**Product**
A six-axis collaborative robot arm on a mounting plate, fitted with an air polisher and force measurement at the tool.

**Who needs it and why**
- Small workshops that polish metal and painted parts by hand.
- They have no room for a fenced robot and want to move the arm between jobs.

**Volume**
- 4,000 a year.

**Performance**
- Payload 5 kg, polishing set included, with its centre of mass up to 130 mm beyond the tool face.
- Reach 850 mm from the base axis to the centre of the tool face, tool pointing down.
- ±360° of travel and 180°/s at each axis.
- Repeatability ±0.1 mm.
- Arm without plate and tool: 21 kg at most.

**Safety**
- Every joint holds the loaded arm when power is lost, and can be freed by hand.
- The control box stops the motors under control, then cuts power.

**Environment**
- Polishing dust and splashes: IP54.

**Must fit**
- Bench: M10 threads on a 250 mm square. Plate at most 340 mm square.
- Arm foot: four M8 and two 8 mm dowels on a 132 mm circle, as on customers' existing pedestals.
- Tool face: ISO 9409-1-50-4-M6, with an 8-pin M8 socket beside it.
- Polisher: right-angle type on a 6 mm air hose. Its two mounting faces are 60 mm apart, with two M4 threads in each.
- Control box: 48 V, 200 W in normal work, 600 W at most, one cable.

**Service**
- A joint is exchanged as a whole with hand tools.

**Our shop and suppliers**
- We machine, grind, form sheet, assemble electronics and build in house. Regular suppliers cast, forge, mould, extrude, stamp, print, weld and coat, and sell motors, gears, bearings and sensors.

The designer's answer:

**What the shoulder has to lift**

The worst pose is the arm straight out, tool turned outward. With axes 425 and 392.25 mm apart and the wrist offsets added, the payload's centre lies 1.05 m from the shoulder. 5 kg there makes 52 Nm. The arm's own weight adds about 55 Nm (8.4 kg at 0.21 m, 2.3 kg at 0.67 m, 2.6 kg at 0.87 m). The shoulder holds 107 Nm, the elbow about 48 Nm.

At the first wrist axis the payload's lever is √(94.65² + 212.3²) = 232 mm. That is 11.4 Nm, or at most 12.7 Nm with the last links.

**Two joint sizes, used three times each**

Six tailored joints would be lightest, but each needs its own castings and motor. One size throughout fails: three large modules of about 3.7 kg in place of 1.2 kg at the wrist add 62 Nm at the shoulder, 169 Nm in all. So I use two sizes: 116 mm across for base, shoulder and elbow, 75 mm for the wrists. The elbow is then stronger than it needs to be.

A wrist whose three axes meet in a point would simplify the control, but its three housings would differ. I accept offsets of 94.65 mm and keep one housing.

**Motor and gear**

±0.1 mm at 912 mm is 0.4 arc minutes. A planetary gear with 3 arc minutes of play would let the tool wander 0.8 mm. I choose strain wave gears with a hollow centre and a built-in crossed roller bearing. Their flexspline is fixed and the rigid ring drives, which gives 101:1.

- Large: 1.6 Nm × 101 × 0.75 = 121 Nm rated, against 107 Nm. Peak is limited to 150 Nm.
- Small: the gear's 14 Nm average rating governs, against 12.7 Nm. Peak is 28 Nm.
- 180°/s is 3,030 rpm at the motor, which is built for 3,500.

Lifting at the worst pose leaves 43 Nm to accelerate about 11 kg m², so full speed takes at least 0.8 s. Lifting at full speed takes 107 × 3.14 / 0.75 = 450 W, so the controller must share out the 600 W.

**A brake that a 2 W coil can release**

A friction brake locks at any angle, but its coil must overcome the whole clamping force. Instead a six-armed star wheel turns with the motor, and a sprung pin rises between its arms when power goes. Once the motor has taken the load off the pin, the solenoid works against only 0.2 to 0.45 N.

The star is clamped between two keyed shims so that it slips instead of breaking the gear. In a large joint 415 N on two faces at 15 mm mean radius, with friction of 0.10 to 0.12, gives 1.25 to 1.5 Nm. At the joint that holds at least 1.25 × 101 = 126 Nm, above the load. The gear's own friction adds to what its teeth bear: up to 1.5 × 101 / 0.75 = 202 Nm against the gear's 204 Nm, which a guessed 0.75 doesn't settle. With 550 N they could see 267 Nm and break. The small stack is set to 0.17 to 0.24 Nm: it holds at least 17 Nm, and its teeth see at most 32 Nm, below 36 Nm. A chosen shim sets each stack.

The price is free travel of up to 60° / 101 = 0.6° per joint before an arm meets its pin. Three arms would double it.

**Joining modules that have no back door**

With a motor behind each flange, no driver reaches the screws from inside. The output flanges have keyholes: hexagon screws are started in the next piece, their heads pass through, a twist of 10° or 12° hooks them, and an open spanner tightens them in a 4 mm gap. A radial M3 screw fixes the angle.

Ten M4 at 3 Nm clamp with about 3,750 N each. With friction of 0.15 on a 51 mm radius they carry 287 Nm, above the brake's 200 Nm. Eight M3 do the same for the wrists. A PTFE ring under a rubber band closes the gap and lets the joint turn.

**Links**

A cast upper arm would need a large die for 4,000 pieces. Drawn 6061 tube needs none: 86 × 3 mm for the upper arm, 75 × 2.5 mm for the forearm. Each end is bored for a spigot, which is centred by a short pressed land, bonded, and then dowelled or pinned. At 200 Nm the bored end of the forearm tube sees 200,000 / 8,530 = 23 MPa, and the upper tube's bond about 2.7 MPa.

The elbow piece turns the corner and steps sideways. It is hollow and wider inside than at its openings, so it is gravity cast in A356 round a sand core.

**Processes at 12,000 modules of each size**

- Housings: die-cast A380 with 3.5 and 3 mm walls and drafted cores; only seats, faces and holes are machined.
- Caps: moulded polypropylene, 2 mm thick.
- Output flanges: turned 7075, keyholes milled. Motor shafts: 42CrMo4, ground at journals, cam seat and seal land.
- Star wheels, shims, heat plates and guide plates: stamped from sheet. The stars are spring steel, hardened and tempered to about 1,700 MPa after stamping, and baked after phosphating so that hydrogen doesn't make them brittle.
- Foot, tool flange and mounting plate: machined 6061.

The polisher bracket is 4 mm 5052 sheet, laser cut and bent twice, with 60 mm between its cheeks.

**A full turn either way, without slip rings**

Power and data wires run from board to board through each joint's hollow output tube. They lie loose, and one turn twists them over 126 mm in a large joint or 99 mm in a small one. Slip rings would allow endless turning, which nobody asks for, and would add wearing contacts to the data line. Each pole is shared among finer wires where the twist is tightest.

The air hose and sensor cable stay outside, under four straps and three saddles, with a loop for each joint from the elbow onward.

**Keeping dust out**

A foam gasket squeezed from 2 to 1.35 mm lies under each cap. Lip seals close the gear and motor shaft, and O-rings lie between gear, flange and seal plate.

**Building and exchanging**

Each module is built aside: rear bearing and stator into the housing, then gear with shaft and rotor, then the output flange. Brake, heat plate, board and wire guide follow from the cap side. The arm then grows upward from the foot. For service the caps come off, ties are cut and plugs pulled, the bands are rolled aside and the couplings at both ends of the module are opened. In the wrists the power contacts must also be pushed out of their plugs with a pin tool, to pass the bore.

**Check against the brief**

- Payload 5 kg at 130 mm: met; 107 of 121 Nm at the shoulder, 12.7 of 14 Nm at the wrist.
- Reach 850 mm: met; 912 mm straight out, and about 890 mm with the pad down on the bench, both measured along the arm without its 109 mm offset to the side.
- Speed 180°/s: met for each axis by itself, at 3,030 of 3,500 rpm. Shoulder and elbow lifting the full load together at the worst pose would take 650 W, so the controller slows them.
- Travel ±360°: missed at the elbow, where the folded wrist meets the upper arm near ±165° (estimate), and at the shoulder, where the arm meets the plate or bench. It is missed at the first wrist axis too, unless the tool is turned away from the forearm, and at the second when that axis stands square to the forearm: the pad passes 94.65 mm beside the tube's axis and needs 78 + 37.5 mm. The modules and their wiring allow it everywhere. No arm of this form can pass through itself or the bench, so I ask the buyer: is ±360° in the modules enough?
- Repeatability ±0.1 mm: to be tested.
- Mass 21 kg: met; 18.4 kg as the sum of the links.
- Holding without power: met once an arm rests on its pin: 126 against 107 Nm at the shoulder, 17 against 12.7 Nm at the wrist. When power fails, the board of a joint at rest lets its pin rise at once. At a moving joint the pin rises 0.4 to 0.8 s later; until then the motor only brakes the arm electrically, and it creeps down. In either case the payload's centre can then sink by up to 20 mm more at full reach, all joints together, plus any slip. Creep and slip are to be tested. A hand under the pad could still be caught: the force on it must be worked out before release, and may call for friction brakes. Stars with three arms would let the pad sink 40 mm, and pins that always waited would add the creep to it.
- Freeing by hand: open. The cap must come off to press the plunger. Otherwise a person must push through the brake, which is hard work: lifting the loaded arm at full reach takes up to (202 + 107) / 0.912 = 340 N at the tool face, and more force closer in. Unless the buyer agrees to that, the cap needs a release button.
- Controlled stop: the boards take it from the control box; to be tested. Lowering the full load at full speed, the shoulder needs at least 0.8 s to stop, so the box's 0.5 s before it cuts power must count from rest.
- IP54: to be tested.
- 200 W in normal work: to be tested. 600 W: held by the controller. 48 V by one cable: met, an 8 mm cable brings power and data.
- Plate 340 mm: met at 300 mm. Bench, foot, tool face, socket and polisher interfaces: met, with 11 mm holes on a 250 mm square, four M8 and two 8 mm dowels on 132 mm, four M6 on 50 mm, eight pins in M8, and two M4 in each of two cheeks that stand 60 mm apart.
- Exchange with hand tools: met with spanner, hex keys, cutters and pin tool.
- Work without a fence: not shown; contact forces must be measured against ISO/TS 15066 and the turning pad's risk assessed.
- Moving between jobs: about 27 kg with plate and tool; I ask the buyer whether that can be lifted.

Weak spots, all still open:
- A large star that strikes its pin at full speed in a fault is stressed to an estimated 1,400 MPa; this must be tested. With three arms it would be 1,050 MPa. Six have about 1.7 times the inertia, which makes 1,050 × √1.7 = 1,370 MPa, and their smaller root fillets add about 2%. Untreated C45 sheet bears about 600 MPa, and a broken star drops the arm: hence the hardened spring steel. The pin takes the same blow, so the test must cover it too. Between two arms at full speed the pin has only 2.4 ms and may rise just 0.2 mm: its edge could chip, or be knocked back until the joint is slower. A falling arm whose motor is cut at once only gets faster, so the pin might never catch it. That belongs in the same test, but first the boards must be changed to short the motor's windings in that case too.
- The large brake slips only just below the gear's peak rating, with the gear's friction counted in; to be tested. The 202 Nm on its teeth rests on a guessed 0.75, so its friction when driven backward must be measured before the shims are chosen. A brake set this low also lets a falling arm slide further: slip must be tested from full speed.
- Hose and sensor cable bend tightly near the ends of travel and are wearing parts; bend radius and life must be worked out.
- Below the first strap the cell must leave them slack; the length is still to be worked out.
- The polisher's lever is tied down, so the cell's air valve must hang on the same stop circuit; the buyer must confirm this.

The model below doesn't have the full ±360° at the shoulder, the elbow and the first two wrist axes. I hold back its release until stars, pins and brakes have passed their tests, the forces on a caught hand and in contact are known to be safe, and the buyer has answered on travel, freeing, lifting and the air valve.

design.py (build123d, millimetres) builds the pieces and their assembly, and ends with product, the parts list, where each made piece names the folder of its shop programs. Its other words: bodies: what moves as one, the first standing still; joins: how the copies of a body hold; joints: a tree, each at 0 in the pose drawn; holds_by: the pair that keeps a setting, or hand, or load; stops: copies that meet at the end of a range; couples: gears, screws, belts and cables; followers: pushed along until they touch; springs: their two ends; order: each copy with the way it comes from, and how far; show: about six seconds of the product at work; stands: false if it is held, hung or bolted down; mounted: what a wall, door or bench holds; yearly: how many are made in a year; spec: the ratings, loads, sizes and flows of such a product; drives: what moves each axis; tools: tool points with their payload; unit: two parts of one bought reducer or screw; harnesses: wires and cables with their ends, holds and runs, cut to length. Part 1 of 3:

FILE: design.py
"""Six-axis collaborative arm (5 kg, 850 mm) on its mounting plate, with a force sensor and an air polisher."""
import math
from types import SimpleNamespace

from build123d import *


# ---------------------------------------------------------------- axes
SHOULDER_HEIGHT = 89.2
UPPER_ARM = 425
FOREARM = 392.25
WRIST_OFFSET = 109.15
TOOL_OFFSET = 82.3
JOINT_RANGE = 360
JOINT_SPEED = 180
RATIO = 101  # 200 and 202 teeth, flexspline fixed
EFFICIENCY = 0.75
PLATE_TURN = 203
POSE = (-23, -10.5, 133, 86, 81, -74)

# ---------------------------------------------------------------- threads and standard parts
PITCH = {2: 0.4, 2.5: 0.45, 3: 0.5, 4: 0.7, 6: 1, 8: 1.25, 12: 1.5, 14: 2}
TAP_DRILL = {2: 1.6, 2.5: 2.05, 3: 2.5, 4: 3.3, 6: 5, 8: 6.8, 12: 10.5}
CLEARANCE = {2: 2.4, 2.5: 2.9, 3: 3.4, 4: 4.5, 6: 6.6, 8: 8.5, 10: 11}
CAP_HEAD = {2: (3.8, 1.5), 2.5: (4.5, 2), 3: (5.5, 2.5), 4: (7, 3), 6: (10, 5), 8: (13, 6), 10: (16, 8)}  # ISO 4762: head, key
CAP_SCREWS = {"Solenoid screw": (2, 4), "Tool board screw": (2.5, 6), "Tube screw": (4, 12), "Bracket screw": (6, 10), "Tool screw": (6, 12),
              "Earth screw": (4, 6), "Foot bolt": (8, 25), "Plate bolt": (10, 40)}
BEARINGS = {6800: (10, 19, 5), 6802: (15, 24, 5), 6805: (25, 37, 7)}  # bore, outside, width
LEAD_IN = 0.4
SLIP = 0.015  # off the radius of a pilot in the gear
PLAY = 0.045  # off the radius of a pilot that is pushed home and turned by hand
GRIP = 0.005  # on the radius of a bearing journal or seat
PLASTIC_GRIP = 0.06  # on the radius of a pressed acetal piece
LIP_PRESS = 0.35  # a seal's lip is this much inside its shaft, and its case a third of it outside its bore
RING_GROOVE = 0.8  # for 1 mm O-rings
CAM_FLAT, CAM_COLLAR = 0.6, 1.5  # the flat that drives the gear's cam, and the collar behind its bearing
BOND = 0.03  # glue line

# ---------------------------------------------------------------- sizes that all six joint modules share
# A module's origin is where its axis (z, output below, cap above) crosses the axis of its side port (+x).
DRAFT = 1.5
SEAM_GAP = 4
SEAM_LAND, SEAM_STEP = 0.8, 1.3  # the slide ring lies on a land at either side of the gap: wide, deep
BAND_W, BAND_T, SLIDE_T = 5.5, 2, 0.5
BAND_UNDER = 0.02  # the band is moulded this share smaller than the slide ring
PILOT_H = 4
PILOT_DEPTH = 4.5
FLANGE_T = 4.5
FLANGE_BOSS = 2.5
GEAR_PILOT_H = 2
LOCATOR_AT = 3  # locating screw, from the seam
LOCATOR_NOTCH = 3.1
SPOT_D, SPOT_DEPTH = 5.8, 0.5
GASKET_T, GASKET_GAP = 2, 1.35  # closed-cell foam, squeezed by a third
GROMMET = (0.4, 0.15, 4)  # wall, squeeze, length in the output tube
PRELOAD_W = 3.5  # disc spring on the floating motor bearing
CAP_WALL = 2
CAP_BEAD = (1.6, 2.6)  # stands out, high over the gasket
SKIRT = (2.8, 1, 0.25)  # the bead goes on down over the rim: so far, so far beside the port, with this play
CAP_SCALLOP = 7.4  # round each screw of a large cap
CAP_WELL = 6.2  # each screw of a small cap lies in a round well
CAP_SWELL = 0.25  # the back of a small cap swells this much, softly, over the solenoid and under the screw
CAP_SWELLS = ((148, 28, 33), (180, 9, 42))  # angle, radius across the swell, height at which it fades
WEB_T = 4
LEAD_SLOT = 7  # the motor's plug passes the deck this far inside the stator's seat

# Brake and electronics, in heights over the housing's deck
HUB_LIP = (1.25, 1.5)  # behind the rear motor bearing: wide, thick; bored with the seat, it is the datum for the posts
SNAP_RING = (1.5, 2.3, 0.65)  # before the large rear bearing: thick, wide, depth of its groove
GUARD = (1.8, 12, 24)  # a wall between the star wheel and the bus wires: thick, high, wide
STAR_AT, STAR_T, FRICTION_T = 7.6, 1.2, 0.8
SHIM_T = 0.35  # chosen from 0.2 to 0.8 in steps of 0.05, to set the slip torque
BRAKE_COLLAR = (1.3, 1.5)  # wall of its sleeve, thickness of its flange
DISC_PRESS = 0.2  # a disc spring is drawn this far into what it presses
STAR_ARMS, STAR_TIP = 6, 2
PIN_D, PIN_VENT = 4, 0.3  # a flat along the shank lets air and oil past
COLLAR_D, COLLAR_H = 10, 2
SPRING_D, SPRING_WIRE, SPRING_COILS, SPRING_FITTED, SPRING_FREE = 5, 0.3, 6.5, 4.5, 8.8  # 0.2 N with the brake on, 0.45 N released
BRAKE_STROKE = 2.5
SOLENOID = (10, 14, 19)
SOLENOID_SCREWS = 10
SHAFT_END, CODE_DISC_T = 14.6, 1  # leaves 0.75 between the code disc and its reader
POSTS = {"Lower": (15, 9), "Middle": (12, 8), "Upper": (7, 6)}  # body, stud
POST_FLATS, POST_SOCKET = 5.5, 5.5  # hexagon, and depth of the thread in its top
POST_PILOT, POST_PILOT_L, POST_RELIEF = 4, (2, 3.6), (2.3, 1.5)  # lower post: pilots in deck and board, thread relief
POST_HOLE, SPACER_D = 4.3, 7  # where a pilot only passes; the spacer round it
HEAT_T, PAD_T, SPACER_T, BOARD_T, GUIDE_T = 1.5, 1, 0.8, 1.6, 1.5
HEAT_AT = POSTS["Lower"][0]
BOARD_AT = HEAT_AT + HEAT_T + SPACER_T
GUIDE_AT = BOARD_AT + BOARD_T + POSTS["Middle"][0]
POST_TOP = GUIDE_AT + GUIDE_T + POSTS["Upper"][0]
RING_AT = BOARD_AT + BOARD_T + 2.3
TUBE_END = GUIDE_AT - 2
GUIDE_ARM, GUIDE_FLOOR = 7.4, 1.6
TIE_TAB = (4, 10, 1.5)  # turned down from the guide plate, for the tie round the bus: wide, long, bend radius
TIE_EARS = (6.5, 1.5)
BUSH = (1.1, 5, 1)  # strain relief in the wire guide: lower end, top of the guide, collar
BUSH_BORE = 2.3
POST_THREAD, POST_SEAT = 10, 6.2


def joint_size(**sizes):
    """The sizes of one joint module, with the heights that follow from them."""
    j = SimpleNamespace(**sizes)
    j.mouth = -j.out + j.rim + SEAM_GAP
    j.gear_front = -j.out + FLANGE_T
    j.cam_from = j.gear_front + GEAR_PILOT_H + 0.5
    j.ring_from = j.gear_front + j.spline_w
    j.hat_from = j.ring_from + j.ring_w + 0.5
    j.plate_from = j.hat_from + j.hat_t
    j.shoulder = j.plate_from + j.plate_t
    j.journal_r, j.seat_r, j.bearing_w = BEARINGS[j.bearing][0] / 2, BEARINGS[j.bearing][1] / 2, BEARINGS[j.bearing][2]
    j.front_bearing = j.cam_from - 1 - j.bearing_w
    j.rear_bearing = j.bearing_top - j.bearing_w
    j.hub_from, j.hub_to, j.lip_r = j.rear_bearing - j.ring_room, j.bearing_top + HUB_LIP[1], j.seat_r - HUB_LIP[0]
    j.tube_r, j.guide_r, j.guide_w = BEARINGS[j.tube_bearing][0] / 2, BEARINGS[j.tube_bearing][1] / 2, BEARINGS[j.tube_bearing][2]
    j.tube_from = -j.out - PILOT_H - FLANGE_BOSS
    j.star_at = j.deck + STAR_AT
    j.clutch_at = j.star_at + STAR_T + FRICTION_T
    j.clip_at = j.clutch_at + j.clutch_h + SHIM_T
    j.flats_from = j.star_at - FRICTION_T - 0.7
    j.pin_hole = j.pin_l - SPRING_FITTED + 1
    j.cam_to = j.cam_from + j.cam_w + CAM_COLLAR
    j.tab_r = j.board_r - 5.5
    j.plate_ring_r = j.race_r + 0.8
    j.rated = min(int(j.motor[0] * RATIO * EFFICIENCY), j.gear_torque[0])
    j.port_angles = [a for a in range(0, 360, j.port_step) if a % 180]
    j.gear_angles = [j.first_screw + k * 360 / j.screws for k in range(j.screws)]
    j.flange_angles = [(k + 0.5) * 360 / j.screws for k in range(j.screws)]
    return j


L = joint_size(
    name="Large", r=58, out=67, port=68.85, rim=4, blend=(10, 18), rim_z=38, slant=22.5,
    cap_shoulder=(56.2, 1.7, 50, 66), cap_top=(43, 65, 69), wells=False,  # radius, shift, height at the back, at the port
    post_r=49, post_angles=(45, 135, 225, 315), screw=4, bolt_r=51, port_step=30,
    wall=3.5, pilot_r=45, keyhole=9, twist=10, thread=9, boss_w=8, locator=16, slide_gap=1.8,
    gear=25, gear_r=55, screws=12, first_screw=15, spline_r=42.5, spline_w=12.5, teeth_r=32.3, flange_screw_r=38.5,
    gear_pilot_r=33, ring_w=19, race_r=43.2, roller=4, hat_t=3.5, plate_t=4, cup_r=31, cup_t=0.6, sink=4.5,
    cam_r=22.5, cam_lift=0.3, cam_w=9, seal=(32, 42, 4), shaft_bore=18, bearing=6805, tube_bearing=6802, tube_d=16, tube_bore=13,
    stator_r=38, air_r=23, rotor_r=14, stack=(-17, 8), coil=5, slots=18, deck=18, deck_t=4, barrel_r=42, bearing_top=21, ring_room=3.5,
    clip_t=1.2, groove_r=11.95, pin_r=41.5, solenoid_r=41.5, pin_angle=165, lead_angle=270, lead_w=14, disc_r=15.5, ring_r=15, board_r=53.5,
    rollers=36, race_thread=10, gear_screw=35, flange_screw=25, coupling_screw=12, motor=(1.6, 4), amps=9.6,
    gear_torque=(140, 204), peak=150, slot_depth=9, pin_l=18, preload_t=0.5, preload_h=0.8, preload_free=1.2, preload=165, bridge_r=28,
    star_r=39.5, star_arm=(8, 6), star_fillet=8, shim_d=35, flats=23.4, clutch_t=0.8, clutch_h=1.41, clutch_free=1.7, clutch_force=415,
    sockets={"J1": (40, -16), "J2": (28, -10), "J3": (39, 15), "J4": (0, 25), "J7": (30, 8.5)}, motor_socket=38, brake_socket=(-27, -12),
    grams={"stator": 570, "rotor": 185, "wave cam": 82, "wave bearing": 55, "rigid ring": 210, "flexspline": 130, "outer race": 475, "inner race": 315, "roller set": 45},
)
S = joint_size(
    name="Small", r=37.5, out=49, port=45.65, rim=3.5, blend=(7, 12), rim_z=23.5, slant=20.5,
    cap_shoulder=(36.4, 0.5, 43.5, 43.5), cap_top=(21, 57, 58.5), wells=True,
    post_r=29.5, post_angles=(45, 180, 315), screw=3, bolt_r=32, port_step=36,
    wall=3, pilot_r=28, keyhole=6.8, twist=12, thread=7.5, boss_w=6, locator=12, slide_gap=1.2,
    gear=14, gear_r=35, screws=8, first_screw=0, spline_r=25, spline_w=8, teeth_r=18.1, flange_screw_r=22,
    gear_pilot_r=18.5, ring_w=13, race_r=26.2, roller=2.4, hat_t=2.5, plate_t=3, cup_r=17.3, cup_t=0.4, sink=4.5,
    cam_r=13, cam_lift=0.2, cam_w=6, seal=(20, 26, 4), shaft_bore=11.5, bearing=6802, tube_bearing=6800, tube_d=10.5, tube_bore=8,
    stator_r=25, air_r=15, rotor_r=8.5, stack=(-12, 0), coil=3.5, slots=12, deck=9, deck_t=3.5, barrel_r=28.5, bearing_top=10, ring_room=0,
    clip_t=1, groove_r=7.15, pin_r=28.5, solenoid_r=27.5, pin_angle=148, lead_angle=247.5, lead_w=12, disc_r=13.5, ring_r=11, board_r=33.4,
    rollers=36, race_thread=5.5, gear_screw=25, flange_screw=16, coupling_screw=10, motor=(0.25, 0.8), amps=1.5,
    gear_torque=(14, 36), peak=28, slot_depth=10, pin_l=16, preload_t=0.3, preload_h=0.6, preload_free=1.1, preload=130, bridge_r=16.3,
    star_r=25.8, star_arm=(5.5, 4.2), star_fillet=4, shim_d=22, flats=13.8, clutch_t=0.5, clutch_h=0.8, clutch_free=0.95, clutch_force=103,
    sockets={"J1": (25.7, -10.6), "J2": (17, -6.2), "J3": (25, 10), "J4": (0, 19)}, motor_socket=22, brake_socket=(-8, 26),
    grams={"stator": 105, "rotor": 40, "wave cam": 19, "wave bearing": 12, "rigid ring": 52, "flexspline": 42, "outer race": 155, "inner race": 96, "roller set": 8},
)

# ---------------------------------------------------------------- plate and foot
PLATE_W, PLATE_T, PLATE_CORNER = 300, 30, 12
PLATE_BOLTS = 250
EDGE_BREAK = 0.5  # on the outside edges of plate and foot
BENCH = CAP_SCREWS["Plate bolt"][1] - PLATE_T  # the bolts go this far into the bench
PLATE_THREAD = 16
PLATE_SPARE = (150, 250)  # further fixing holes along each edge
PLATE_SMALL = {9: [(140, -25), (125, -25)], 6: [(55, -85), (142, -125)]}  # holes for other fixtures
FOOT_D, FOOT_PCD = 149, 132
FOOT_H = SHOULDER_HEIGHT - L.out
FOOT_LOW, FOOT_HIGH = 12, 18
FOOT_POCKET = 20
FOOT_FLOOR = 5
EARTH_AT, EARTH_LUG = (-12, 30), 1.2  # earth screw in the foot's floor, and the terminal under its head
FOOT_ANGLES = (45, 135, 225, 315)
DOWEL_D, DOWEL_L, DOWEL_ANGLES = 8, 16, (90, 270)
FOOT_DOWEL_HOLE = (DOWEL_D + 0.02, DOWEL_L / 2 + 0.5)
FOOT_DOWEL_SLOT = 2  # the second hole is this much longer toward the first
GLAND_Z, GLAND_FLAT, GLAND_THREAD, CABLE_D = 9, 73, 11, 8

# ---------------------------------------------------------------- tubes and elbow piece
UPPER_D, UPPER_WALL = 86, 3
TUBE_FLANGE_T, TUBE_NECK, TUBE_FILLET = 4, 7, 2.5
FORE_D, FORE_WALL = 75, 2.5
SPIGOT_L = 20  # in either tube
TUBE_SKIM, GLUE_LINE = 0.4, 0.1  # each tube end is bored this much into its wall
SPIGOT_LAND = (4, 0.04)  # at a spigot's root, bare and pressed in, it centres and earths the tube: long, tight on the radius
END_RING_L, END_RING_NECK, END_RING_WALL = 9.5, 26, 4
TUBE_PIN = (4, 6)  # set screw that pins the forearm tube to its ring at the wrist
TUBE_DOWEL = (5, 10)  # clocks and backs up the bond at the other three tube ends
ELBOW_SPIGOT = (30, 61)  # long, bore
ELBOW_STEP = L.out + L.port + S.out + S.port - WRIST_OFFSET - L.out  # elbow seam to forearm axis
ELBOW_REACH = 66  # elbow axis to forearm seam
ELBOW_WALL = 4.5
ELBOW_RING = 13
WIRE_CLIP = (10, 12, 1.5)  # holds the bus in the elbow's spigot: long, wide, thick
WIRE_CLIP_IN, WIRE_CLIP_TURN = 2, 110  # beside the dowel
WIRE_CLIP_EYE = (ELBOW_SPIGOT[1] - BUSH_BORE) / 2 - WIRE_CLIP[2] - 0.3
ELBOW_BACK = (60, 80)  # how far the outside of the bend runs on square to the large and to the small face
ELBOW_THROAT = (12, 8)  # the same on the inside of the bend
UPPER_L = UPPER_ARM - 2 * (L.port + TUBE_NECK)
FORE_L = FOREARM - ELBOW_REACH - S.port - END_RING_L
UPPER_SPIGOT_R, FORE_SPIGOT_R = (d / 2 - wall + TUBE_SKIM - GLUE_LINE for d, wall in ((UPPER_D, UPPER_WALL), (FORE_D, FORE_WALL)))

# ---------------------------------------------------------------- tool flange, to ISO 9409-1-50-4-M6
TOOL_L = TOOL_OFFSET - S.out
TOOL_SPIGOT = (63, 6.5)
TOOL_RECESS = (31.5, 6)
TOOL_PCD, TOOL_ANGLES, TOOL_DOWEL = 50, (45, 135, 225, 315), 6
TOOL_THREAD, TOOL_DOWEL_DEPTH = 8, 6.5
TOOL_CHAMFER, TOOL_SINK = 2, 7
TOOL_FLAT = (34.8, 13, 1)  # from the axis, wide, corner radius
SOCKET_AT, SOCKET_D, SOCKET_RECESS = 13, 8, (10.5, 2.5)  # the recess takes its ring nut
SOCKET_NOSE = (7, 6.5, 8.5)  # across, from, to
SOCKET_RING = 7  # the O-ring at the root of its thread
SOCKET_NECK, SOCKET_BACK = 7.7, 13  # from the flat to its collar inside, and to its leads
SOCKET_COLLAR = (12, 13.4, 3)  # a hexagon, which the board's ledge keeps from turning: flats, corners, thick
SOCKET_SEAT_CORNER = 2
SOCKET_BAY = TOOL_FLAT[0] - SOCKET_BACK - 1  # where the board is cut out for it
TOOL_ROOM = (27, 19.1, 21)  # radius, depth to the board's ledge, depth in the middle
LEDGE_RELIEF, LEDGE_PAD = (26.5, 0.6, 2.5), 5.5  # under the board's copper: radius, deep, corner radius; the pad left at each screw
TOOL_BOARD_R, TOOL_BOARD_PCD, TOOL_BOARD_ANGLES, TOOL_BOARD_THREAD, TOOL_BOARD_HOLE = 26, 45, (180, 90, 270), 5.5, 2.7
TOOL_SOCKETS = {"J1": (4, -13), "J3": (0, -5), "J5": (7.5, 0)}
TOOL_PEGS, TOOL_PEG_D = ((-3.665, 1.25), (-3.665, -1.25)), 1.7  # of the Molex Nano-Fit socket J1
TOOL_TIE, TOOL_TIE_HOLES = (-13.5, 3), (6, 3)  # where the bus is tied to the board; apart, across

# ---------------------------------------------------------------- force sensor, bracket, polisher
SENSOR_D, SENSOR_LIP = 65, 73  # body, and the ring on the tool's side
SENSOR_L = (10, 4, 7)  # body, seal, tool plate
SENSOR_LEAD = (-70, 40)  # its cable boss: where round the body, and how far it leans from the radius
SENSOR_SEAT = 6  # under its screw heads
SENSOR_SCREW = (5, 1.2)  # sunk heads round its body: across, deep
SENSOR_SCREW_ANGLES = (-30, 90, 210)
# Bracket and polisher are measured from the sensor's face, with x along the handle
BRACKET_T, BRACKET_BEND, BRACKET_SPAN = 4, 4, 60
BRACKET_DISC, BRACKET_NECK = 70, 22  # its base is round, as far as this to either side
BRACKET_ROOT = (-20, 10)  # where the cheeks leave the base
# Corners of the cheeks, as x, z, radius: one sweeps back and out into a round ear, the other ends in a point above the speed valve
CHEEK_OUTLINES = {1: ((10, 25, 10), (-12, 49, 14), (16, 69, 22), (16, 106, 20), (-30, 106, 20), (-30, 40, 40), (-20, 18, 20)),
                  -1: ((10, 30, 40), (0, 58, 30), (-16, 75, 1.5), (-20, 26, 60))}
CHEEK_SCREW_X, CHEEK_SCREWS = -7, {1: (68, 88), -1: (36, 54)}
CHEEK_SCREW, CHEEK_SINK, CHEEK_THREAD, CHEEK_PAD = (4, 12), 9, 10, 12  # ISO 10642; the pads on the polisher's head take them
# The polisher's head, as radius and height: a domed motor cover, the barrel, and a nose that tapers to the spindle
HEAD_COVER = ((12, 14), (19, 18), (22, 30))
HEAD_BARREL = ((22, 30), (24.5, 42), (28.5, 60), (29, 80), (25.5, 109))
HEAD_NOSE = ((25.5, 109), (22, 125), (15, 143), (9.5, 156))
NOSE_TO = HEAD_NOSE[-1][1]
HANDLE_D, HANDLE_AT, HANDLE_L = 32, 88, 141
HANDLE_ROOT = ((20, 14), (17.5, 30), (16, 48))  # it flares into the head: radius, from the spindle
HANDLE_COLLAR = (38, 108, 123)  # exhaust collar: across, from, to
HANDLE_INLET = (29, 133, 21)  # across, to, and across its end
THROTTLE = (12, 62, 3)  # the valve's round plug: across, from the spindle, stands out
VALVE_AT, VALVE_D, VALVE_WING = 96, 10, (24, 8, 7)  # speed valve; its wing: long, wide, high
VALVE_REACH = (22, 32)  # its stem, from the spindle
BACKING_D, BACKING_AT, BACKING_T, BACKING_HUB = 125, 174, 10, 13
BONNET_D, BONNET_MOUTH = 156, 104
HOSE_D, SENSOR_CABLE_D = 6, 5
STRAP_W, STRAP_T, STRAP_HEAD = 4.8, 1.3, (5, 7, 7.5)
LEVER_W, LEVER_T, LEVER_SPAN = 13, 2.5, (36, 101)  # wide, over the handle, from and to
LEVER_TIES, LEVER_TIE_W, LEVER_TIE_TAIL, LEVER_TIE_TURN = (71, 77), 2.5, 22, 215
BONNET_HEM, BONNET_PLEATS = 7, 60
POLISHER_SEAM = 0.8  # at both ends of its barrel, and round the exhaust collar: wide and deep
UPPER_STRAPS = ((110, 105), (316, 105))  # from the shoulder axis, and round the tube
FORE_STRAPS = ((72, 50), (334, 0))  # from the elbow axis, and round the tube
SADDLE = (12, 14, 1.2)  # holds hose and sensor cable on the side of each wrist housing: long, wide, thick
SADDLE_BORE = 12  # grips the wrapped lines
SADDLE_PLACES = ((90, 90, 20), (-90, 180, 0), (90, 0, 0))  # side of the housing, heading, and from the housing's middle
SADDLE_EYE = S.r + SADDLE_BORE / 2 + 1.5


# ================================================================ features used throughout
def polar(r, angle):
    return r * math.cos(math.radians(angle)), r * math.sin(math.radians(angle))


def circle_of(r, angles):
    return [polar(r, a) for a in angles]


def lean(height, angle=DRAFT):
    return height * math.tan(math.radians(angle))


def facing_up(z):
    return Plane.XY.offset(z)


def facing_down(z):
    return Plane((0, 0, z), (1, 0, 0), (0, 0, -1))


def facing_x(x, z=0):
    return Plane((x, 0, z), (0, 0, 1), (1, 0, 0))


def facing_out(r, z, angle):
    return Plane(Rot(0, 0, angle) * facing_x(r, z).location)


def half_section(points):
    """The face of (radius, height) points that a round piece is revolved from."""
    with BuildSketch(Plane.XZ) as section:
        Polygon(*points, align=None)
    return section.sketch


def ring_section(r0, r1, z0, z1):
    return half_section([(r0, z0), (r1, z0), (r1, z1), (r0, z1)])


def broken(points):
    """A profile in which each (radius, height, chamfer) corner is cut back along both of its edges."""
    out = []
    for k, (r, z, *size) in enumerate(points):
        for other in (points[k - 1], points[(k + 1) % len(points)]) if size else ():
            run = math.hypot(other[0] - r, other[1] - z)
            out.append((r + (other[0] - r) * size[0] / run, z + (other[1] - z) * size[0] / run))
        if not size:
            out.append((r, z))
    return out


def discs(plane, points, d):
    with BuildSketch(plane) as sketch:
        with Locations(*points):
            Circle(d / 2)
    return sketch.sketch


def spokes(plane, r0, r1, width, angles):
    """Round-ended bars whose end centres lie at r0 and r1."""
    with BuildSketch(plane) as sketch:
        with Locations(*[Rot(0, 0, a) * Pos((r0 + r1) / 2, 0) for a in angles]):
            SlotCenterToCenter(r1 - r0, width)
    return sketch.sketch


def drill_depth(d, thread):
    return thread + 3 * PITCH[d]


def drill(plane, points, d, depth):
    extrude(discs(plane, points, d), -depth, mode=Mode.SUBTRACT)


def tap(plane, points, d, thread):
    drill(plane, points, TAP_DRILL[d], drill_depth(d, thread))
    drill(plane, points, d, thread)


def ream(plane, points, d, depth):
    drill(plane, points, round(d - 0.2, 1), depth + 1)
    drill(plane, points, d, depth)


def countersink(plane, points, d, depth=1):
    extrude(discs(plane, points, d), depth, dir=-plane.z_dir, taper=45, mode=Mode.SUBTRACT)


def hexagon(plane, flats):
    with BuildSketch(plane) as sketch:
        RegularPolygon(flats / 2, 6, major_radius=False)
    return sketch.sketch


def oval(plane, r, lift):
    """Four tangent arcs, r + lift along x and r - lift along y."""
    off = 2 * lift / (2 - math.sqrt(2))
    small = r + lift - off
    x, y = off + small / math.sqrt(2), small / math.sqrt(2)
    with BuildSketch(plane) as sketch:
        with BuildLine():
            for s in (1, -1):
                ThreePointArc((s * x, -s * y), (s * (r + lift), 0), (s * x, s * y))
                ThreePointArc((s * x, s * y), (0, s * (r - lift)), (-s * x, s * y))
        make_face()
    return sketch.sketch


# ================================================================ housings
STOCK = 0.6  # left on cast faces that are machined


def rim_plane(j, lift=0):
    """The slanted face under the cap."""
    return Plane((0, 0, j.rim_z), (1, 0, lean(1, j.slant)), (-lean(1, j.slant), 0, 1)).offset(lift)


def housing_skin(j, stock=0):
    """Barrel and port, of one diameter, run into each other through a blend that widens toward the flanks."""
    r, throat, flank, far, w = j.r, j.blend[0], j.blend[1], 2 * j.r, math.sqrt(0.5)
    with BuildPart() as barrel:
        Cylinder(r, 2 * far, rotation=(0, 0, 180))
        extrude(half_section([(0, -flank), (r, -r - throat), (far, -r - throat), (far, r + throat), (r, r + throat), (0, flank)]), far, both=True, mode=Mode.SUBTRACT)
    with BuildPart() as neck:
        extrude(discs(facing_x(0), [(0, 0)], 2 * r), far)
        extrude(half_section([(flank, 0), (2 * (r + throat) - flank, -far), (2 * (r + throat) - flank, far)]), far, both=True, mode=Mode.INTERSECT)
    faces = [*barrel.faces().filter_by(GeomType.CYLINDER), *neck.faces().filter_by(GeomType.CYLINDER),
             barrel.faces().sort_by(Axis.Z)[0], barrel.faces().sort_by(Axis.Z)[-1], neck.faces().sort_by(Axis.X)[-1]]
    for side in (1, -1):
        for up in (1, -1):
            poles = [[(h + dx * b, side * y, up * (h + dz * b)) for dx, dz in ((0, 1), (0, 0), (1, 0))] for h, y, b in ((r, 0, throat), (r, r, throat), (0, r, flank))]
            faces.append(Face.make_bezier_surface(poles, [[a * b for b in (1, w, 1)] for a in (1, w, 1)]))
        arcs = [Edge.make_tangent_arc((flank, side * r, 0), (-1, 0, 0), (0, side * r, up * flank)) for up in (1, -1)]
        faces.append(Face(Wire([*arcs, Edge.make_line((0, side * r, flank), (0, side * r, -flank))])))
    with BuildPart() as skin:
        add(Solid(Shell(faces)))
        for plane in (facing_down(j.mouth - stock), facing_x(j.port + stock), rim_plane(j)):
            split(bisect_by=plane, keep=Keep.BOTTOM)
    return skin.part


def gear_core(j):
    """The room for gear, stator and rear bearing, as cast."""
    coil_r, roof, hub_r = j.stator_r - 1, j.deck - j.deck_t, j.seat_r + 4
    steps = [(j.gear_r - STOCK / 2, j.mouth - STOCK, j.shoulder - STOCK), (j.stator_r - STOCK / 2, j.shoulder - STOCK, j.stack[1] - STOCK),
             (coil_r, j.stack[1] - STOCK, roof)]
    points = [(0, j.mouth - STOCK)]
    for r, z0, z1 in steps:
        points += [(r, z0), (r - lean(z1 - z0, 1), z1)]
    points += [(hub_r + 0.5, roof), (hub_r, j.hub_from), (j.seat_r - STOCK, j.hub_from), (j.seat_r - STOCK - lean(j.bearing_top - j.hub_from, 3), j.bearing_top - STOCK),
               (j.lip_r - STOCK, j.bearing_top - STOCK), (j.lip_r - STOCK - 0.1, j.hub_to), (0, j.hub_to)]
    with BuildPart() as core:
        revolve(half_section(points), Axis.Z)
    return core.part


def cap_floor_r(j):
    return j.r - j.wall - lean(j.rim_z - j.shoulder - WEB_T, 0.8)


def cap_bore(j):
    """The drafted inside of the outer wall, from the web behind the gear up past the rim."""
    web, top = j.shoulder + WEB_T, j.rim_z + lean(j.r + 6, j.slant)
    with BuildPart() as bore:
        revolve(half_section([(0, web), (cap_floor_r(j), web), (j.r - j.wall + lean(top - j.rim_z, 0.8), top), (0, top)]), Axis.Z)
    return bore.part


def lead_slot(j):
    with BuildPart() as slot:
        with BuildSketch(facing_up(j.deck + 1)) as window:
            with Locations(Rot(0, 0, j.lead_angle) * Pos(j.stator_r, 0)):
                RectangleRounded(2 * LEAD_SLOT, j.lead_w, 2)
        extrude(window.sketch, j.slot_depth + 1, dir=(0, 0, -1), taper=2)
        add(gear_core(j), mode=Mode.SUBTRACT)
    return slot.part


def wire_guard(j):
    (thick, high, wide), r, slope = GUARD, j.barrel_r, lean(GUARD[1], 1)
    with BuildPart() as guard:
        revolve(half_section([(r - thick, j.deck), (r, j.deck), (r - slope, j.deck + high), (r - thick + slope, j.deck + high)]), Axis.Z)
        with BuildSketch(facing_up(j.deck)):
            Rectangle(j.r, wide, align=(Align.MIN, Align.CENTER))
        extrude(amount=high, taper=3, mode=Mode.INTERSECT)
    return guard.part


def boss_top(j):
    """Over the threads of the gear's screws."""
    return j.shoulder + drill_depth(j.screw, j.thread) + 2.5


def motor_barrel(j):
    """Ribs tie the barrel to the wall; the low ones take the gear's screws, the high ones posts and brake pin too."""
    web, hub_r, high = j.shoulder + WEB_T, j.seat_r + 3, j.deck + 1
    low = [a for a in j.gear_angles if a not in j.post_angles]
    with BuildPart() as barrel:
        revolve(half_section([(0, web - 1), (j.barrel_r + lean(high - web, 1), web - 1), (j.barrel_r, high + 1), (0, high + 1)]), Axis.Z)
        for angles, reach, width, top in ((low, j.r, j.boss_w, boss_top(j)), (j.post_angles, j.r, 6.5, high), ([j.pin_angle], j.pin_r, 7.5, high), ([j.pin_angle], j.r, 3, high)):
            extrude(spokes(facing_up(web - 2), j.barrel_r - 2, reach, width + 2 * lean(top - web + 2, 1), angles), top - web + 2, taper=1)
        split(bisect_by=facing_up(j.deck), keep=Keep.BOTTOM)
        revolve(half_section([(0, j.deck), (hub_r + 1, j.deck), (hub_r, j.hub_to), (0, j.hub_to)]), Axis.Z)
        extrude(discs(facing_up(j.deck), circle_of(j.post_r, j.post_angles), POST_SEAT), STOCK, taper=5)
        add(wire_guard(j))
    return barrel.part


def cap_core(j):
    """The room under the cap and round the motor's barrel, as cast."""
    with BuildPart() as core:
        add(cap_bore(j))
        add(motor_barrel(j), mode=Mode.SUBTRACT)
        add(lead_slot(j))
    return core.part


def gear_bosses(j):
    """In the side port no wall backs the gear's threads, so their ribs end in round bosses."""
    foot = j.shoulder + WEB_T - 2
    with BuildPart() as bosses:
        with BuildSketch(facing_up(foot)):
            for x, y in circle_of(j.bolt_r, j.gear_angles):
                if x > j.bolt_r / 2:
                    SlotCenterPoint((x - 1, y), (x, y), j.boss_w + 2 * lean(boss_top(j) - foot, 1))
        extrude(amount=boss_top(j) - foot, taper=1)
    return bosses.part


def port_core(j):
    """The room in the side port, between its screw bosses, as cast."""
    face, deep, web = facing_x(j.port + STOCK), j.port - 0.3 * j.r, j.shoulder + WEB_T
    with BuildPart() as core:
        extrude(discs(face, [(0, 0)], 2 * (j.r - j.wall)), deep, dir=(-1, 0, 0), taper=1)
        bosses = spokes(face.offset(-deep), j.pilot_r + j.boss_w / 2 - 1, j.r, j.boss_w + 2 * lean(deep, 0.7), range(0, 360, j.port_step))
        extrude(bosses, deep, taper=0.7, mode=Mode.SUBTRACT)
        add(gear_bosses(j), mode=Mode.SUBTRACT)
        add(cap_bore(j), mode=Mode.SUBTRACT)
        revolve(half_section([(0, -2 * j.r), (j.r + 0.5, -2 * j.r), (j.r + 0.5, web - 1.2), (cap_floor_r(j), web), (0, web)]), Axis.Z, mode=Mode.SUBTRACT)
    return core.part


def housing_casting(j):
    with BuildPart() as casting:
        add(housing_skin(j, STOCK))
        for core in (gear_core, cap_core, port_core):
            add(core(j), mode=Mode.SUBTRACT)
    return casting.part


def housing_seats(j):
    """Gear seat, stator seat and rear bearing seat: radius, mouth, floor."""
    return (j.gear_r, j.mouth, j.shoulder), (j.stator_r, j.shoulder, j.stack[1]), (j.seat_r - GRIP, j.hub_from, j.bearing_top)


def snap_groove(j):
    """For a snap ring of the SB series: radius, flank that bears, other flank."""
    return j.seat_r + SNAP_RING[2], j.rear_bearing - SNAP_RING[0] - 0.05, j.rear_bearing + 0.05


def seat_section(r, z0, z1):
    """A bore from z0 to z1, with its lead-in."""
    return half_section([(0, z0), (r + LEAD_IN, z0), (r, z0 + math.copysign(LEAD_IN, z1 - z0)), (r, z1), (0, z1)])


def locator_plane(j, face):
    """The seat of the locating screw beside a coupling face."""
    return Plane(face.location * facing_x(j.r - SPOT_DEPTH, -LOCATOR_AT).location)


def coupling_port(j, face):
    """Pilot bore, ring of threads and locating thread of a face that takes a keyhole flange."""
    revolve(face.location * seat_section(j.pilot_r, 0, -PILOT_DEPTH), Axis(face.origin, face.z_dir), mode=Mode.SUBTRACT)
    tap(face, circle_of(j.bolt_r, j.port_angles), j.screw, j.thread)
    drill(locator_plane(j, face).offset(3), [(0, 0)], SPOT_D, 3)
    drill(locator_plane(j, face), [(0, 0)], 3, j.r - j.pilot_r + 1.5)


def housing(j):
    with BuildPart() as part:
        add(housing_casting(j))
        split(bisect_by=facing_up(j.mouth), keep=Keep.TOP)
        split(bisect_by=facing_x(j.port), keep=Keep.BOTTOM)
        for seat in housing_seats(j):
            revolve(seat_section(*seat), Axis.Z, mode=Mode.SUBTRACT)
        drill(facing_up(j.hub_to), [(0, 0)], 2 * j.lip_r, HUB_LIP[1])
        if j.ring_room:
            revolve(ring_section(j.lip_r, *snap_groove(j)), Axis.Z, mode=Mode.SUBTRACT)
        revolve(ring_section(j.r - SEAM_STEP, 1.5 * j.r, j.mouth, j.mouth + SEAM_LAND), Axis.Z, mode=Mode.SUBTRACT)
        tap(facing_down(j.shoulder), circle_of(j.bolt_r, j.gear_angles), j.screw, j.thread)
        coupling_port(j, facing_x(j.port))
        drill(facing_up(j.deck + STOCK), circle_of(j.post_r, j.post_angles), POST_SEAT + 1, STOCK)
        ream(facing_up(j.deck), circle_of(j.post_r, j.post_angles), POST_PILOT, POST_PILOT_L[0] + 0.5)
        tap(facing_up(j.deck), circle_of(j.post_r, j.post_angles), 3, POST_THREAD)
        drill(facing_up(j.deck), [polar(j.pin_r, j.pin_angle)], PIN_D, j.pin_hole)
    return part.part


# ================================================================ caps
def cap_ring(r, shift, back, front):
    """A section that is a circle seen from above, and rises from back to front."""
    rise = (front - back) / (2 * r)
    plane = Plane((shift, 0, (back + front) / 2), (-1, 0, -rise), (-rise, 0, 1))
    return Face(Wire.make_ellipse(r * math.hypot(1, rise), r, plane))


def rim_ring(j, r, lift=0):
    z = rim_plane(j, GASKET_GAP).origin
    mid = z.Z - lean(z.X, j.slant) + lift
    return cap_ring(r, 0, mid - lean(r, j.slant), mid + lean(r, j.slant))


def cap_dome(j, wall=0):
    """The cap's outside, or with a wall its inside: a drafted side, and a quarter round up to the crown."""
    (r0, shift, back0, front0), (r1, back1, front1) = j.cap_shoulder, j.cap_top
    rings = [cap_ring(r1 + (r0 - wall - r1) * c, shift, back0 + (back1 - wall - back0) * s, front0 - wall / 2 + (front1 - wall / 2 - front0) * s)
             for c, s in circle_of(1, range(5, 90, 12))]
    with BuildPart() as dome:
        loft([rim_ring(j, j.r + 0.2 - 1.1 * wall), rings[0]], ruled=True)
        loft(rings)
    return dome.part


def under_cap(j):
    """The room below the cap's edge, which steps up where the housing swells toward its port."""
    seat, swell, far = j.rim_z + GASKET_GAP / math.cos(math.radians(j.slant)), j.r - 19, 3 * j.r
    edge = [(x, seat + lean(x, j.slant) - down) for x, down in ((-far, SKIRT[0]), (swell, SKIRT[0]), (swell + 5, SKIRT[1]), (far, SKIRT[1]))]
    with BuildPart() as room:
        extrude(half_section([*edge, (far, -far), (-far, -far)]), far, both=True)
    return room.part


def cap_swell(j, angle, across, top):
    """It follows the side of the cap up from the bead, and sinks into it at the top."""
    (r, shift, back, _), foot = j.cap_shoulder, j.rim_z + GASKET_GAP + lean(polar(j.r, angle)[0], j.slant)
    slope = (j.r + 0.2 - r - polar(shift, angle)[0]) / (back + 1 - foot)
    rows = [(z, j.r + 0.2 - slope * (z - foot) + out - across) for z, out in ((foot - 2, CAP_SWELL), (top, CAP_SWELL), (top + 6, -5 * CAP_SWELL))]
    with BuildPart() as swell:
        loft([discs(facing_up(z).rotated((0, 0, angle + 180)), [(-centre, 0)], 2 * across) for z, centre in rows], ruled=True)
        split(bisect_by=rim_plane(j, GASKET_GAP + 0.5), keep=Keep.TOP)
    return swell.part


def cap_outside(j):
    seat = facing_up(j.deck + POST_TOP + CAP_WALL)
    wells = discs(seat, circle_of(j.post_r, j.post_angles), CAP_WELL) if j.wells else spokes(seat, j.post_r, j.r + 5, CAP_SCALLOP, j.post_angles)
    with BuildPart() as part:
        add(cap_dome(j))
        for swell in CAP_SWELLS if j.wells else ():
            add(cap_swell(j, *swell))
        loft([rim_ring(j, j.r + CAP_BEAD[0], -SKIRT[0] - 0.2), rim_ring(j, j.r + CAP_BEAD[0] - 0.15, CAP_BEAD[1] - 0.8), rim_ring(j, j.r - 0.5, CAP_BEAD[1])], ruled=True)
        add(under_cap(j), mode=Mode.SUBTRACT)
        extrude(wells, 10, taper=-4, mode=Mode.SUBTRACT)
    return part.part


def cap_inside(j):
    with BuildPart() as room:
        add(cap_dome(j, CAP_WALL))
        loft([rim_ring(j, j.r + SKIRT[2] + 0.1, -SKIRT[0] - 1), rim_ring(j, j.r + SKIRT[2])], ruled=True)
        extrude(spokes(facing_up(j.deck + POST_TOP), j.post_r, j.r + 5, CAP_SCALLOP + 2.6, j.post_angles), 12, taper=-4, mode=Mode.SUBTRACT)
        extrude(discs(facing_up(j.deck + POST_TOP), circle_of(j.post_r, j.post_angles), CLEARANCE[3]), CAP_WALL)
    return room.part


def cap(j):
    with BuildPart() as part:
        add(cap_outside(j))
        add(cap_inside(j), mode=Mode.SUBTRACT)
    return part.part


def gasket(j):
    """Self-adhesive on the housing's side."""
    stretch = 1 / math.cos(math.radians(j.slant))
    with BuildPart() as part:
        with BuildSketch():
            Ellipse((j.r - 0.1) * stretch, j.r - 0.1)
            Ellipse((j.r - 2.8) * stretch, j.r - 2.8, mode=Mode.SUBTRACT)
        extrude(amount=GASKET_T)
    return part.part


# ================================================================ plate, foot, tubes, elbow piece, tool flange
def plate_holes():
    corners = [(x * PLATE_BOLTS / 2, y * PLATE_BOLTS / 2) for x in (1, -1) for y in (1, -1)]
    return corners + [(x * a / 2, y * b / 2) for a, b in (PLATE_SPARE, PLATE_SPARE[::-1]) for x in (1, -1) for y in (1, -1)]


def plate_outline():
    with BuildSketch() as outline:
        Rectangle(PLATE_W, PLATE_W)
        chamfer(outline.vertices(), PLATE_CORNER)
    return outline.sketch


def make_mounting_plate():
    with BuildPart() as part:
        extrude(plate_outline(), PLATE_T)
        chamfer(part.edges().filter_by(Plane.XY), EDGE_BREAK)
        for d, places in {CLEARANCE[10]: plate_holes(), **PLATE_SMALL}.items():
            drill(facing_up(PLATE_T), places, d, PLATE_T)
            countersink(facing_up(PLATE_T), places, d + 2 * EDGE_BREAK)
        tap(facing_up(PLATE_T), circle_of(FOOT_PCD / 2, FOOT_ANGLES), 8, PLATE_THREAD)
        ream(facing_up(PLATE_T), circle_of(FOOT_PCD / 2, DOWEL_ANGLES), DOWEL_D, DOWEL_L / 2)
    return part.part


CABLE_ENTRY = Plane((-GLAND_FLAT, 0, GLAND_Z), (0, 0, 1), (-1, 0, 0))


def foot_profile():
    return broken([(0, 0), (FOOT_D / 2, 0, EDGE_BREAK), (FOOT_D / 2, FOOT_HIGH, EDGE_BREAK), (L.r, FOOT_HIGH), (L.r, FOOT_H), (L.pilot_r, FOOT_H, LEAD_IN),
                   (L.pilot_r, FOOT_FLOOR), (0, FOOT_FLOOR)])


def dowel_slot(plane, width):
    return spokes(plane, (FOOT_PCD - FOOT_DOWEL_SLOT) / 2, (FOOT_PCD + FOOT_DOWEL_SLOT) / 2, width, DOWEL_ANGLES[1:])


def make_foot():
    with BuildPart() as part:
        revolve(half_section(foot_profile()), Axis.Z)
        # The flange is lowered round each bolt, and all the way between the two beside the locating screw
        with BuildSketch(facing_up(FOOT_LOW)) as lowered:
            add(spokes(Plane.XY, L.r + FOOT_POCKET / 2 + 0.5, FOOT_D, FOOT_POCKET, FOOT_ANGLES))
            Polygon((0, 0), polar(FOOT_D, -FOOT_ANGLES[0]), polar(FOOT_D, FOOT_ANGLES[0]), align=None)
            Circle(L.r + 0.5, mode=Mode.SUBTRACT)
        extrude(lowered.sketch, FOOT_H, mode=Mode.SUBTRACT)
        drill(facing_up(FOOT_LOW), circle_of(FOOT_PCD / 2, FOOT_ANGLES), CLEARANCE[8], FOOT_LOW)
        ream(facing_down(0), circle_of(FOOT_PCD / 2, DOWEL_ANGLES[:1]), *FOOT_DOWEL_HOLE)
        extrude(dowel_slot(facing_down(0), FOOT_DOWEL_HOLE[0]), -FOOT_DOWEL_HOLE[1], mode=Mode.SUBTRACT)
        drill(facing_up(FOOT_FLOOR), [EARTH_AT], CAP_SCREWS["Earth screw"][0], FOOT_FLOOR)
        coupling_port(L, facing_up(FOOT_H))
        split(bisect_by=CABLE_ENTRY, keep=Keep.BOTTOM)
        drill(CABLE_ENTRY, [(0, 0)], 12, GLAND_THREAD)
        drill(CABLE_ENTRY, [(0, 0)], TAP_DRILL[12], GLAND_FLAT - L.pilot_r + 1)
    return part.part


def plain_tube(d, wall, length):
    with BuildPart() as part:
        with BuildSketch():
            Circle(d / 2)
            Circle(d / 2 - wall, mode=Mode.SUBTRACT)
        extrude(amount=length)
    return part.part


DOWELS_IN_UPPER = [facing_out(UPPER_D / 2, z, 180) for z in (SPIGOT_L / 2, UPPER_L - SPIGOT_L / 2)]
DOWEL_IN_FLANGE = facing_out(UPPER_SPIGOT_R, TUBE_NECK + SPIGOT_L / 2, 180)
DOWEL_IN_FORE = facing_out(FORE_D / 2, ELBOW_SPIGOT[0] / 2, 90)
PIN_IN_TUBE = facing_out(FORE_D / 2, FORE_L - SPIGOT_L / 2, 270)
PIN_IN_RING = facing_out(FORE_SPIGOT_R, END_RING_L + SPIGOT_L / 2, 180)


def arm_tube_profile(d, wall, length, spigots):
    """Drawn tube, bored at either end for the spigot of that length."""
    drawn, (low, high) = d / 2 - wall, (spigots[0] + 1, length - spigots[1] - 1)
    bored = drawn + TUBE_SKIM
    return broken([(bored, 0, LEAD_IN), (d / 2, 0), (d / 2, length), (bored, length, LEAD_IN), (bored, high), (drawn, high - TUBE_SKIM), (drawn, low + TUBE_SKIM), (bored, low)])


def upper_tube_profile():
    return arm_tube_profile(UPPER_D, UPPER_WALL, UPPER_L, (SPIGOT_L, SPIGOT_L))


def forearm_tube_profile():
    return arm_tube_profile(FORE_D, FORE_WALL, FORE_L, (ELBOW_SPIGOT[0], SPIGOT_L))


def spigot_root(r, z, ramp=LEAD_IN):
    """From the shoulder at z, over the land, to the bonded radius r."""
    land, end = r + GLUE_LINE + SPIGOT_LAND[1], z + SPIGOT_LAND[0]
    return (land, z), (land, end), (r, end + ramp)


def make_upper_tube():
    with BuildPart() as part:
        revolve(half_section(upper_tube_profile()), Axis.Z)
        for seat in DOWELS_IN_UPPER:
            drill(seat, [(0, 0)], TUBE_DOWEL[0] + 0.1, UPPER_WALL + 1)
    return part.part


def make_forearm_tube():
    with BuildPart() as part:
        revolve(half_section(forearm_tube_profile()), Axis.Z)
        drill(DOWEL_IN_FORE, [(0, 0)], TUBE_DOWEL[0] + 0.1, FORE_WALL + 1)
        drill(PIN_IN_TUBE, [(0, 0)], TUBE_PIN[0] + 0.1, FORE_WALL + 1)
    return part.part


def locator_notch(j, face):
    """The notch in a pilot that the locating screw enters; face is the height of the coupling face."""
    extrude(spokes(facing_down(face - PILOT_H), j.pilot_r - 3.5, j.pilot_r + 1, LOCATOR_NOTCH, [0]), 1 - PILOT_H, mode=Mode.SUBTRACT)


def keyholes(j, face):
    """Each screw head passes the wide end; a twist brings its shank along the slot."""
    with BuildSketch(facing_up(face)) as sketch:
        for a in j.port_angles:
            SlotArc(Edge.make_circle(j.bolt_r, Plane.XY, a, a + j.twist), CLEARANCE[j.screw])
            with Locations(polar(j.bolt_r, a + j.twist)):
                Circle(j.keyhole / 2)
    extrude(sketch.sketch, j.rim, mode=Mode.SUBTRACT)


def tube_flange_profile():
    spigot, bore, neck, top = UPPER_SPIGOT_R, UPPER_D / 2 - UPPER_WALL - 4, UPPER_D / 2, TUBE_NECK + SPIGOT_L
    return broken([(bore, -PILOT_H, 0.8), (L.pilot_r - PLAY, -PILOT_H, LEAD_IN), (L.pilot_r - PLAY, 0), (L.r, 0), (L.r, TUBE_FLANGE_T, 0.8),
                   (neck, TUBE_FLANGE_T), (neck, TUBE_NECK), *spigot_root(spigot, TUBE_NECK), (spigot, top, 0.8), (bore, top, 0.8)])


def make_tube_flange():
    with BuildPart() as part:
        revolve(half_section(tube_flange_profile()), Axis.Z)
        fillet(part.edges().filter_by(GeomType.CIRCLE).filter_by_position(Axis.Z, TUBE_FLANGE_T - 0.1, TUBE_FLANGE_T + 0.1).sort_by(SortBy.RADIUS)[0], TUBE_FILLET)
        drill(DOWEL_IN_FLANGE, [(0, 0)], *TUBE_DOWEL)
        drill(facing_up(TUBE_FLANGE_T), circle_of(L.bolt_r, L.port_angles), CLEARANCE[L.screw], TUBE_FLANGE_T)
        locator_notch(L, 0)
    return part.part

def end_ring_profile():
    spigot, neck, bore, step = FORE_SPIGOT_R, END_RING_NECK, 21, S.rim + SEAM_GAP
    top, land = END_RING_L + SPIGOT_L, S.r - SEAM_STEP
    return broken([(bore, -PILOT_H, 0.8), (S.pilot_r - PLAY, -PILOT_H, LEAD_IN), (S.pilot_r - PLAY, 0), (S.r, 0), (S.r, S.rim - SEAM_LAND), (land, S.rim - SEAM_LAND),
                   (land, S.rim), (neck, S.rim), (neck, step), (land, step), (land, step + SEAM_LAND), (S.r, step + SEAM_LAND), (S.r, END_RING_L),
                   *spigot_root(spigot, END_RING_L), (spigot, top, 0.8), (spigot - END_RING_WALL, top, 0.5), (spigot - END_RING_WALL, step + 6), (bore, step + 6, 0.8)])


def make_forearm_end_ring():
    with BuildPart() as part:
        revolve(half_section(end_ring_profile()), Axis.Z)
        keyholes(S, 0)
        locator_notch(S, 0)
        drill(PIN_IN_RING, [(0, 0)], TUBE_PIN[0], END_RING_WALL + 1)
    return part.part


ELBOW_PORT = Plane((ELBOW_REACH, 0, -ELBOW_STEP), (0, -1, 0), (1, 0, 0))
DOWEL_IN_ELBOW = Plane(ELBOW_PORT.location * DOWEL_IN_FORE.offset(FORE_SPIGOT_R - FORE_D / 2).location)


def elbow_body(wall=0):
    """A reducing bend that leaves both of its faces squarely. Rows: outer point, inner point, half width."""
    big, small, w = L.r - wall, S.r - wall, math.sqrt(0.5)
    low, high = -ELBOW_STEP - small, -ELBOW_STEP + small
    rows = [((-big, 0, 0), (big, 0, 0), big), ((-big, 0, wall / 2 - ELBOW_BACK[0]), (big, 0, -wall / 2 - ELBOW_THROAT[0]), big),
            ((ELBOW_REACH - ELBOW_BACK[1] + wall / 2, 0, low), (ELBOW_REACH - ELBOW_THROAT[1] - wall / 2, 0, high), small),
            ((ELBOW_REACH, 0, low), (ELBOW_REACH, 0, high), small)]
    rows = [((Vector(a) + Vector(b)) / 2, (Vector(a) - Vector(b)) / 2, Vector(0, half, 0)) for a, b, half in rows]
    faces = [Face.make_bezier_surface([[c + u * a * p + v * b * q for p, q in ((1, 0), (1, 1), (0, 1))] for c, u, v in rows], [[1, w, 1]] * len(rows))
             for a in (1, -1) for b in (1, -1)]
    for c, u, v in (rows[0], rows[-1]):
        faces.append(Face(Wire([Edge.make_three_point_arc(c + u * a, c + (u * a + v * b) * w, c + v * b) for a, b in ((1, 1), (-1, 1), (-1, -1), (1, -1))])))
    return Solid(Shell(faces))


def elbow_core(beyond=0):
    """The room in the elbow piece: it narrows to a thick ring at the joint, and to the bore of the spigot."""
    with BuildPart() as core:
        add(elbow_body(ELBOW_WALL))
        split(bisect_by=facing_up(-ELBOW_RING - 1), keep=Keep.BOTTOM)
        split(bisect_by=ELBOW_PORT.offset(-ELBOW_WALL), keep=Keep.BOTTOM)
        extrude(discs(facing_up(beyond), [(0, 0)], 2 * (L.pilot_r - 1.5)), -ELBOW_RING - 2 - beyond)
        extrude(discs(ELBOW_PORT.offset(-ELBOW_WALL - 1), [(0, 0)], ELBOW_SPIGOT[1]), ELBOW_WALL + 1 + ELBOW_SPIGOT[0] + beyond)
    return core.part


def make_elbow_piece():
    spigot = broken([(0, 0), *spigot_root(FORE_SPIGOT_R, 0, ramp=0), (FORE_SPIGOT_R, ELBOW_SPIGOT[0], 2 * LEAD_IN), (0, ELBOW_SPIGOT[0])])
    with BuildPart() as part:
        add(elbow_body())
        revolve(ELBOW_PORT.location * half_section(spigot), Axis(ELBOW_PORT.origin, ELBOW_PORT.z_dir))
        add(elbow_core(1), mode=Mode.SUBTRACT)
        coupling_port(L, Plane.XY)
        drill(DOWEL_IN_ELBOW, [(0, 0)], *TUBE_DOWEL)
    return part.part


TOOL_COUPLING = Plane.XY.rotated((0, 0, 180))  # its locating screw is opposite the socket


def tool_flange_profile():
    (room, ledge, floor), step = TOOL_ROOM, TOOL_SPIGOT[1] - TOOL_L
    return broken([(0, TOOL_RECESS[1] - TOOL_L), (TOOL_RECESS[0] / 2, TOOL_RECESS[1] - TOOL_L), (TOOL_RECESS[0] / 2, -TOOL_L, 0.5), (TOOL_SPIGOT[0] / 2, -TOOL_L, 0.5),
                   (TOOL_SPIGOT[0] / 2, step), (S.r, step, TOOL_CHAMFER), (S.r, 0, 0.5), (S.pilot_r, 0, LEAD_IN), (S.pilot_r, -PILOT_DEPTH), (room, -PILOT_DEPTH),
                   (room, -ledge), (room - 7.5, -ledge), (room - 7.5, -floor), (0, -floor)])


def socket_seat():
    """Milled into the wall down to the ledge, it gives the socket's collar a flat to bear on."""
    with BuildSketch(facing_up(-TOOL_ROOM[1])) as seat:
        with Locations((TOOL_FLAT[0] - SOCKET_NECK, 0)):
            RectangleRounded(SOCKET_D, SOCKET_COLLAR[1] + 2 * SOCKET_SEAT_CORNER, SOCKET_SEAT_CORNER, align=(Align.MAX, Align.CENTER))
    return seat.sketch


def ledge_relief():
    """The board lies only on a pad at each screw, where it has no tracks; a fourth pad stays under the socket's collar."""
    r, _, corner = LEDGE_RELIEF
    with BuildSketch(facing_up(-TOOL_ROOM[1])) as relief:
        Circle(r)
        add(spokes(Plane.XY, TOOL_BOARD_PCD / 2, S.r, LEDGE_PAD, TOOL_BOARD_ANGLES), mode=Mode.SUBTRACT)
        add(bay(SOCKET_BAY, SOCKET_COLLAR[0], 0), mode=Mode.SUBTRACT)
        fillet([v for v in relief.vertices() if abs(math.hypot(v.X, v.Y) - r) < 0.01], corner)
    return relief.sketch


def make_tool_flange():
    with BuildPart() as part:
        revolve(half_section(tool_flange_profile()), Axis.Z)
        coupling_port(S, TOOL_COUPLING)
        tap(facing_down(-TOOL_L), circle_of(TOOL_PCD / 2, TOOL_ANGLES), 6, TOOL_THREAD)
        ream(facing_down(-TOOL_L), [(TOOL_PCD / 2, 0)], TOOL_DOWEL, TOOL_DOWEL_DEPTH)
        tap(facing_up(-TOOL_ROOM[1]), circle_of(TOOL_BOARD_PCD / 2, TOOL_BOARD_ANGLES), 2.5, TOOL_BOARD_THREAD)
        countersink(facing_down(-TOOL_L), circle_of(TOOL_PCD / 2, (0, *TOOL_ANGLES)), TOOL_SINK)
        flat = facing_x(TOOL_FLAT[0], -SOCKET_AT)
        with BuildSketch(Plane.XZ) as milled:
            with Locations((TOOL_FLAT[0] + 5, -SOCKET_AT)):
                RectangleRounded(10, *TOOL_FLAT[1:])
        extrude(milled.sketch, S.r, both=True, mode=Mode.SUBTRACT)
        drill(flat, [(0, 0)], *SOCKET_RECESS)
        drill(flat, [(0, 0)], SOCKET_D + 0.1, SOCKET_NECK)
        extrude(socket_seat(), TOOL_ROOM[1], mode=Mode.SUBTRACT)
        extrude(ledge_relief(), -LEDGE_RELIEF[1], mode=Mode.SUBTRACT)
    return part.part


# ================================================================ made pieces of a joint module; inside the housing
def turned(profile):
    with BuildPart() as part:
        revolve(half_section(profile), Axis.Z)
    return part.part


def output_flange_profile(j):
    face, pilot, nose = -j.out, -j.out - PILOT_H, j.gear_front + GEAR_PILOT_H
    bore, floor, seat, land = j.tube_r, j.front_bearing - j.preload_h, j.seat_r + 2 * GRIP, face + j.rim - SEAM_LAND  # the bearing slides in its seat
    return broken([(bore, j.tube_from, 0.3), (j.tube_r + 3, j.tube_from), (j.tube_r + 3 + FLANGE_BOSS, pilot), (j.pilot_r - PLAY, pilot, LEAD_IN),
                   (j.pilot_r - PLAY, face), (j.r, face, 0.3), (j.r, land), (j.r - SEAM_STEP, land), (j.r - SEAM_STEP, face + j.rim), (j.spline_r, face + j.rim),
                   (j.spline_r, j.gear_front), (j.gear_pilot_r - SLIP, j.gear_front), (j.gear_pilot_r - SLIP, nose, LEAD_IN), (seat, nose, LEAD_IN), (seat, floor), (bore, floor)])


def output_flange(j):
    screws, pilot = circle_of(j.flange_screw_r, j.flange_angles), facing_down(-j.out - PILOT_H)
    with BuildPart() as part:
        revolve(half_section(output_flange_profile(j)), Axis.Z)
        drill(pilot, screws, CLEARANCE[j.screw], PILOT_H + FLANGE_T)
        drill(pilot, screws, 2 * j.screw, j.sink)
        keyholes(j, -j.out)
        locator_notch(j, -j.out)
    return part.part


def output_tube_profile(j):
    """Bonded into the flange; its far end carries the output encoder's ring and runs in the wire guide's bearing."""
    seat, journal, drawn = j.tube_r - BOND, j.tube_r - SLIP, j.tube_d / 2
    shoulder, ring, end = j.front_bearing - j.preload_h, j.deck + RING_AT, j.deck + TUBE_END
    return broken([(j.tube_bore / 2, j.tube_from, 0.3), (seat, j.tube_from, 0.3), (seat, shoulder), (drawn, shoulder), (drawn, ring), (journal, ring),
                   (journal, end, 0.3), (j.tube_bore / 2, end, 0.3)])
